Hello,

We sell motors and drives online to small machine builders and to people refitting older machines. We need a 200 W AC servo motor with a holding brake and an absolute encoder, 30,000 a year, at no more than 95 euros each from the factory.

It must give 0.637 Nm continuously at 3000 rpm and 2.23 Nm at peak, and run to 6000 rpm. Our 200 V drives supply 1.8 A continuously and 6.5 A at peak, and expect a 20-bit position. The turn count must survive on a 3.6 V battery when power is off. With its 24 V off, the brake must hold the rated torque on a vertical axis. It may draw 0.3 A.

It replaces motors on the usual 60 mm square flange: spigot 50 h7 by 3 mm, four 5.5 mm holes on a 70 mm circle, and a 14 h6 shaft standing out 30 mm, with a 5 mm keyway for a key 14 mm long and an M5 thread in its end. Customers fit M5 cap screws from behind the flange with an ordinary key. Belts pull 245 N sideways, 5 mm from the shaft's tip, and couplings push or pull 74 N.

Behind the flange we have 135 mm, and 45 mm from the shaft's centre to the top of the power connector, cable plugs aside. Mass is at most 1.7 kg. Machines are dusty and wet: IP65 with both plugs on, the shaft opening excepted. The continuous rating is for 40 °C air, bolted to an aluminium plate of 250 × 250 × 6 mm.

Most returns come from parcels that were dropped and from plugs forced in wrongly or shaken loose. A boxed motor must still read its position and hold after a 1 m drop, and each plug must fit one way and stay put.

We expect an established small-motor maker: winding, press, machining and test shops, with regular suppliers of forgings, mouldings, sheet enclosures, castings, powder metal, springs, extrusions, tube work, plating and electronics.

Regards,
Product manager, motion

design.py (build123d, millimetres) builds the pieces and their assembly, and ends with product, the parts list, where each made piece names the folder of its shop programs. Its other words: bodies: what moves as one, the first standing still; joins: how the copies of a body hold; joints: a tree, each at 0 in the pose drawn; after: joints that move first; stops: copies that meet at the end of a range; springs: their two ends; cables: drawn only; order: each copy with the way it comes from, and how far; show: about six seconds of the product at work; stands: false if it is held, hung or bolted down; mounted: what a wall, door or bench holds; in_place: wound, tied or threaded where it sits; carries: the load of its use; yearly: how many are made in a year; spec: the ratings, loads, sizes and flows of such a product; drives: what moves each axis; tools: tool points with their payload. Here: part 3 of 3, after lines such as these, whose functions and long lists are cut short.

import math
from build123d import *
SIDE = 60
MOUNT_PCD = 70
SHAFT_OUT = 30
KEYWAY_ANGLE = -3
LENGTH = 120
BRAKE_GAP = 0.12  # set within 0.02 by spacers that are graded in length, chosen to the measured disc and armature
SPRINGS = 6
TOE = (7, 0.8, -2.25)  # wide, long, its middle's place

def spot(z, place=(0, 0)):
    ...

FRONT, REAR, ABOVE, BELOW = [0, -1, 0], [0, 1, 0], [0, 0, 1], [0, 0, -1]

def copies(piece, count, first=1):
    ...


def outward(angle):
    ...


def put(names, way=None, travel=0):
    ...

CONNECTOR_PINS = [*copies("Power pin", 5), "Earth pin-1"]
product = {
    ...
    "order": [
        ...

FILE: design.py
        {"group": "centre", "steps": [put("Centre plate-1"), put("Housing pin-3", REAR, 20), put("Housing O-ring-2", FRONT, 12), put("Housing O-ring-3", REAR, 12)]},
        {"group": "winding", "steps": [put("Brake bobbin-1"), put(copies("Brake pin", 2), REAR, 12), {"put": ["Brake coil-1"], "in_place": "wound"}]},
        {"group": "magnet", "steps": [put("Brake yoke-1"), put("@winding", FRONT, 28)]},
        # A gauge hub centres and clocks the friction disc while the screws are tightened, and a feeler proves the gap
        {"group": "brake", "steps": [
            put("Brake housing-1"), put("Lead grommet-1", REAR, 20), put(["Rear bearing inner-1", "Rear bearing outer-1"], FRONT, 45),
            put("Bearing retainer-1", FRONT, 35), put("@magnet", FRONT, 40), put(copies("Brake spring", SPRINGS), FRONT, 25), put("Armature-1", FRONT, 15),
            put(copies("Brake spacer", 3), FRONT, 15), put("Friction disc-1", FRONT, 12), put("Fixed plate-1", FRONT, 10), put(copies("Brake screw", 3), FRONT, 40),
            put("Housing O-ring-4", REAR, 10)]},
        {"group": "base", "steps": [put("Encoder base-1"), put("Infrared LED-1", FRONT, 15), put("Collimating lens-1", REAR, 15)]},
        {"group": "hub", "steps": [put("Encoder hub-1"), put("Turn count magnet-1", REAR, 8)]},
        {"group": "socket", "steps": [put("Encoder socket-1"), put(copies("Encoder pin", 7), FRONT, 12), put("Socket gasket-1", REAR, 8)]},
        {"group": "board", "steps": [
            put("Encoder board-1"), put("Photodiode array-1", FRONT, 6), put("Grating-1", FRONT, 6), put("LED header-1", FRONT, 6), put("@socket", REAR, 8)]},
        # The harness is made at the bench: its leads pass the cover's window before their sockets are clicked into the plug
        {"group": "connector", "steps": [put("Power connector-1"), put(CONNECTOR_PINS, BELOW, 16)]},
        {"group": "cover", "steps": [
            put("Encoder cover-1"), put("Connector gasket-1", ABOVE, 5), {"put": ["@connector"], "path": [[0, TOE[1], 0], [0, 0, 10]]}, put(copies("Connector screw", 2), ABOVE, 15)]},
        {"group": "plug", "steps": [put("Lead plug-1"), put(copies("Plug socket", 5), REAR, 15)]},
        {"group": "potted stator", "steps": [
            put("Stator frame-1"), put("Housing pin-1", FRONT, 15), put("Housing pin-2", REAR, 15), put("Stator key-1", REAR, 12),
            put("@stator", REAR, 40), put("Wiring housing-1", REAR, 55), {"put": ["Stator resin-1"], "in_place": "poured"}]},
        # The motor is built up on its rotor. Once the flange is on, the shaft's output end stands in the nest, on the anvil that takes the force
        # of pressing the brake hub and the rear bearing, so none of it passes the front bearing. A jig guides the stator down over the magnets
        put("@rotor"), put("@flange", FRONT, 50), put("@potted stator", REAR, 110), put("@centre", REAR, 60),
        put("Hub key-1", outward(KEYWAY_ANGLE), 8), put("Brake hub-1", REAR, 55),
        # The brake goes on held open by 24 V at its pins, with the shaft clocked by its keyway, so that the hub's lead-in finds the disc.
        # The press's sleeve bears on the rear bearing's inner ring, through the housing's lip
        put("@brake", REAR, 60), put(copies("Tie screw", 4), REAR, 100), put("Circlip-1", REAR, 15),
        put("@base", REAR, 15), put("Hub shim-1", REAR, 15), put("@hub", REAR, 22), put("Hub screw-1", REAR, 20),
        # On the turning shaft the disc is centred to 0.003 by its own track, and its glue is cured by light
        put("Code disc-1", REAR, 15),
        # The board is shifted until sine and cosine are at their best, screwed down and pinned with glue at the pegs; what error is left is measured and stored
        put("@board", REAR, 10), put("LED plug-1", FRONT, 4), put(copies("Encoder screw", 3), REAR, 30),
        put("Earth tag-1", REAR, 30), put("Lock washer-1", REAR, 30), put("Earth screw-1", REAR, 35),
        put("@plug", REAR, 40), put("@cover", REAR, 30), put(copies("Cover screw", 4), REAR, 30),
    ],
    "show": [
        {"move": {"brake": BRAKE_GAP}, "seconds": 0.4}, {"move": {"shaft": 90}, "seconds": 0.7}, {"move": {"shaft": 180}, "seconds": 0.7},
        {"move": {"shaft": 900}, "seconds": 2, "steady": True}, {"move": {"shaft": 0}, "seconds": 2}, {"move": {"brake": 0}, "seconds": 0.4},
    ],
    "carries": [{"on": ["Shaft-1"], "newtons": 245}],
    "stands": False,
    "mounted": ["Front flange-1"],
    "spec": {
        "size": [SIDE, LENGTH + SHAFT_OUT, None], "grams": 1500, "volts": 200, "watts": 200, "ip": 65,
        "mates": [["Front flange-1", f"PCD {MOUNT_PCD}"], ["Shaft-1", "M5"]],
        "loads": [{"on": "Shaft-1", "newtons": 245, "way": [0, 0, -1], "at": spot(5 - SHAFT_OUT)},
                  *[{"on": "Shaft-1", "newtons": 74, "way": way, "at": spot(-SHAFT_OUT)} for way in (REAR, FRONT)], {"joint": "shaft", "newton_metres": 2.23}],
    },
}
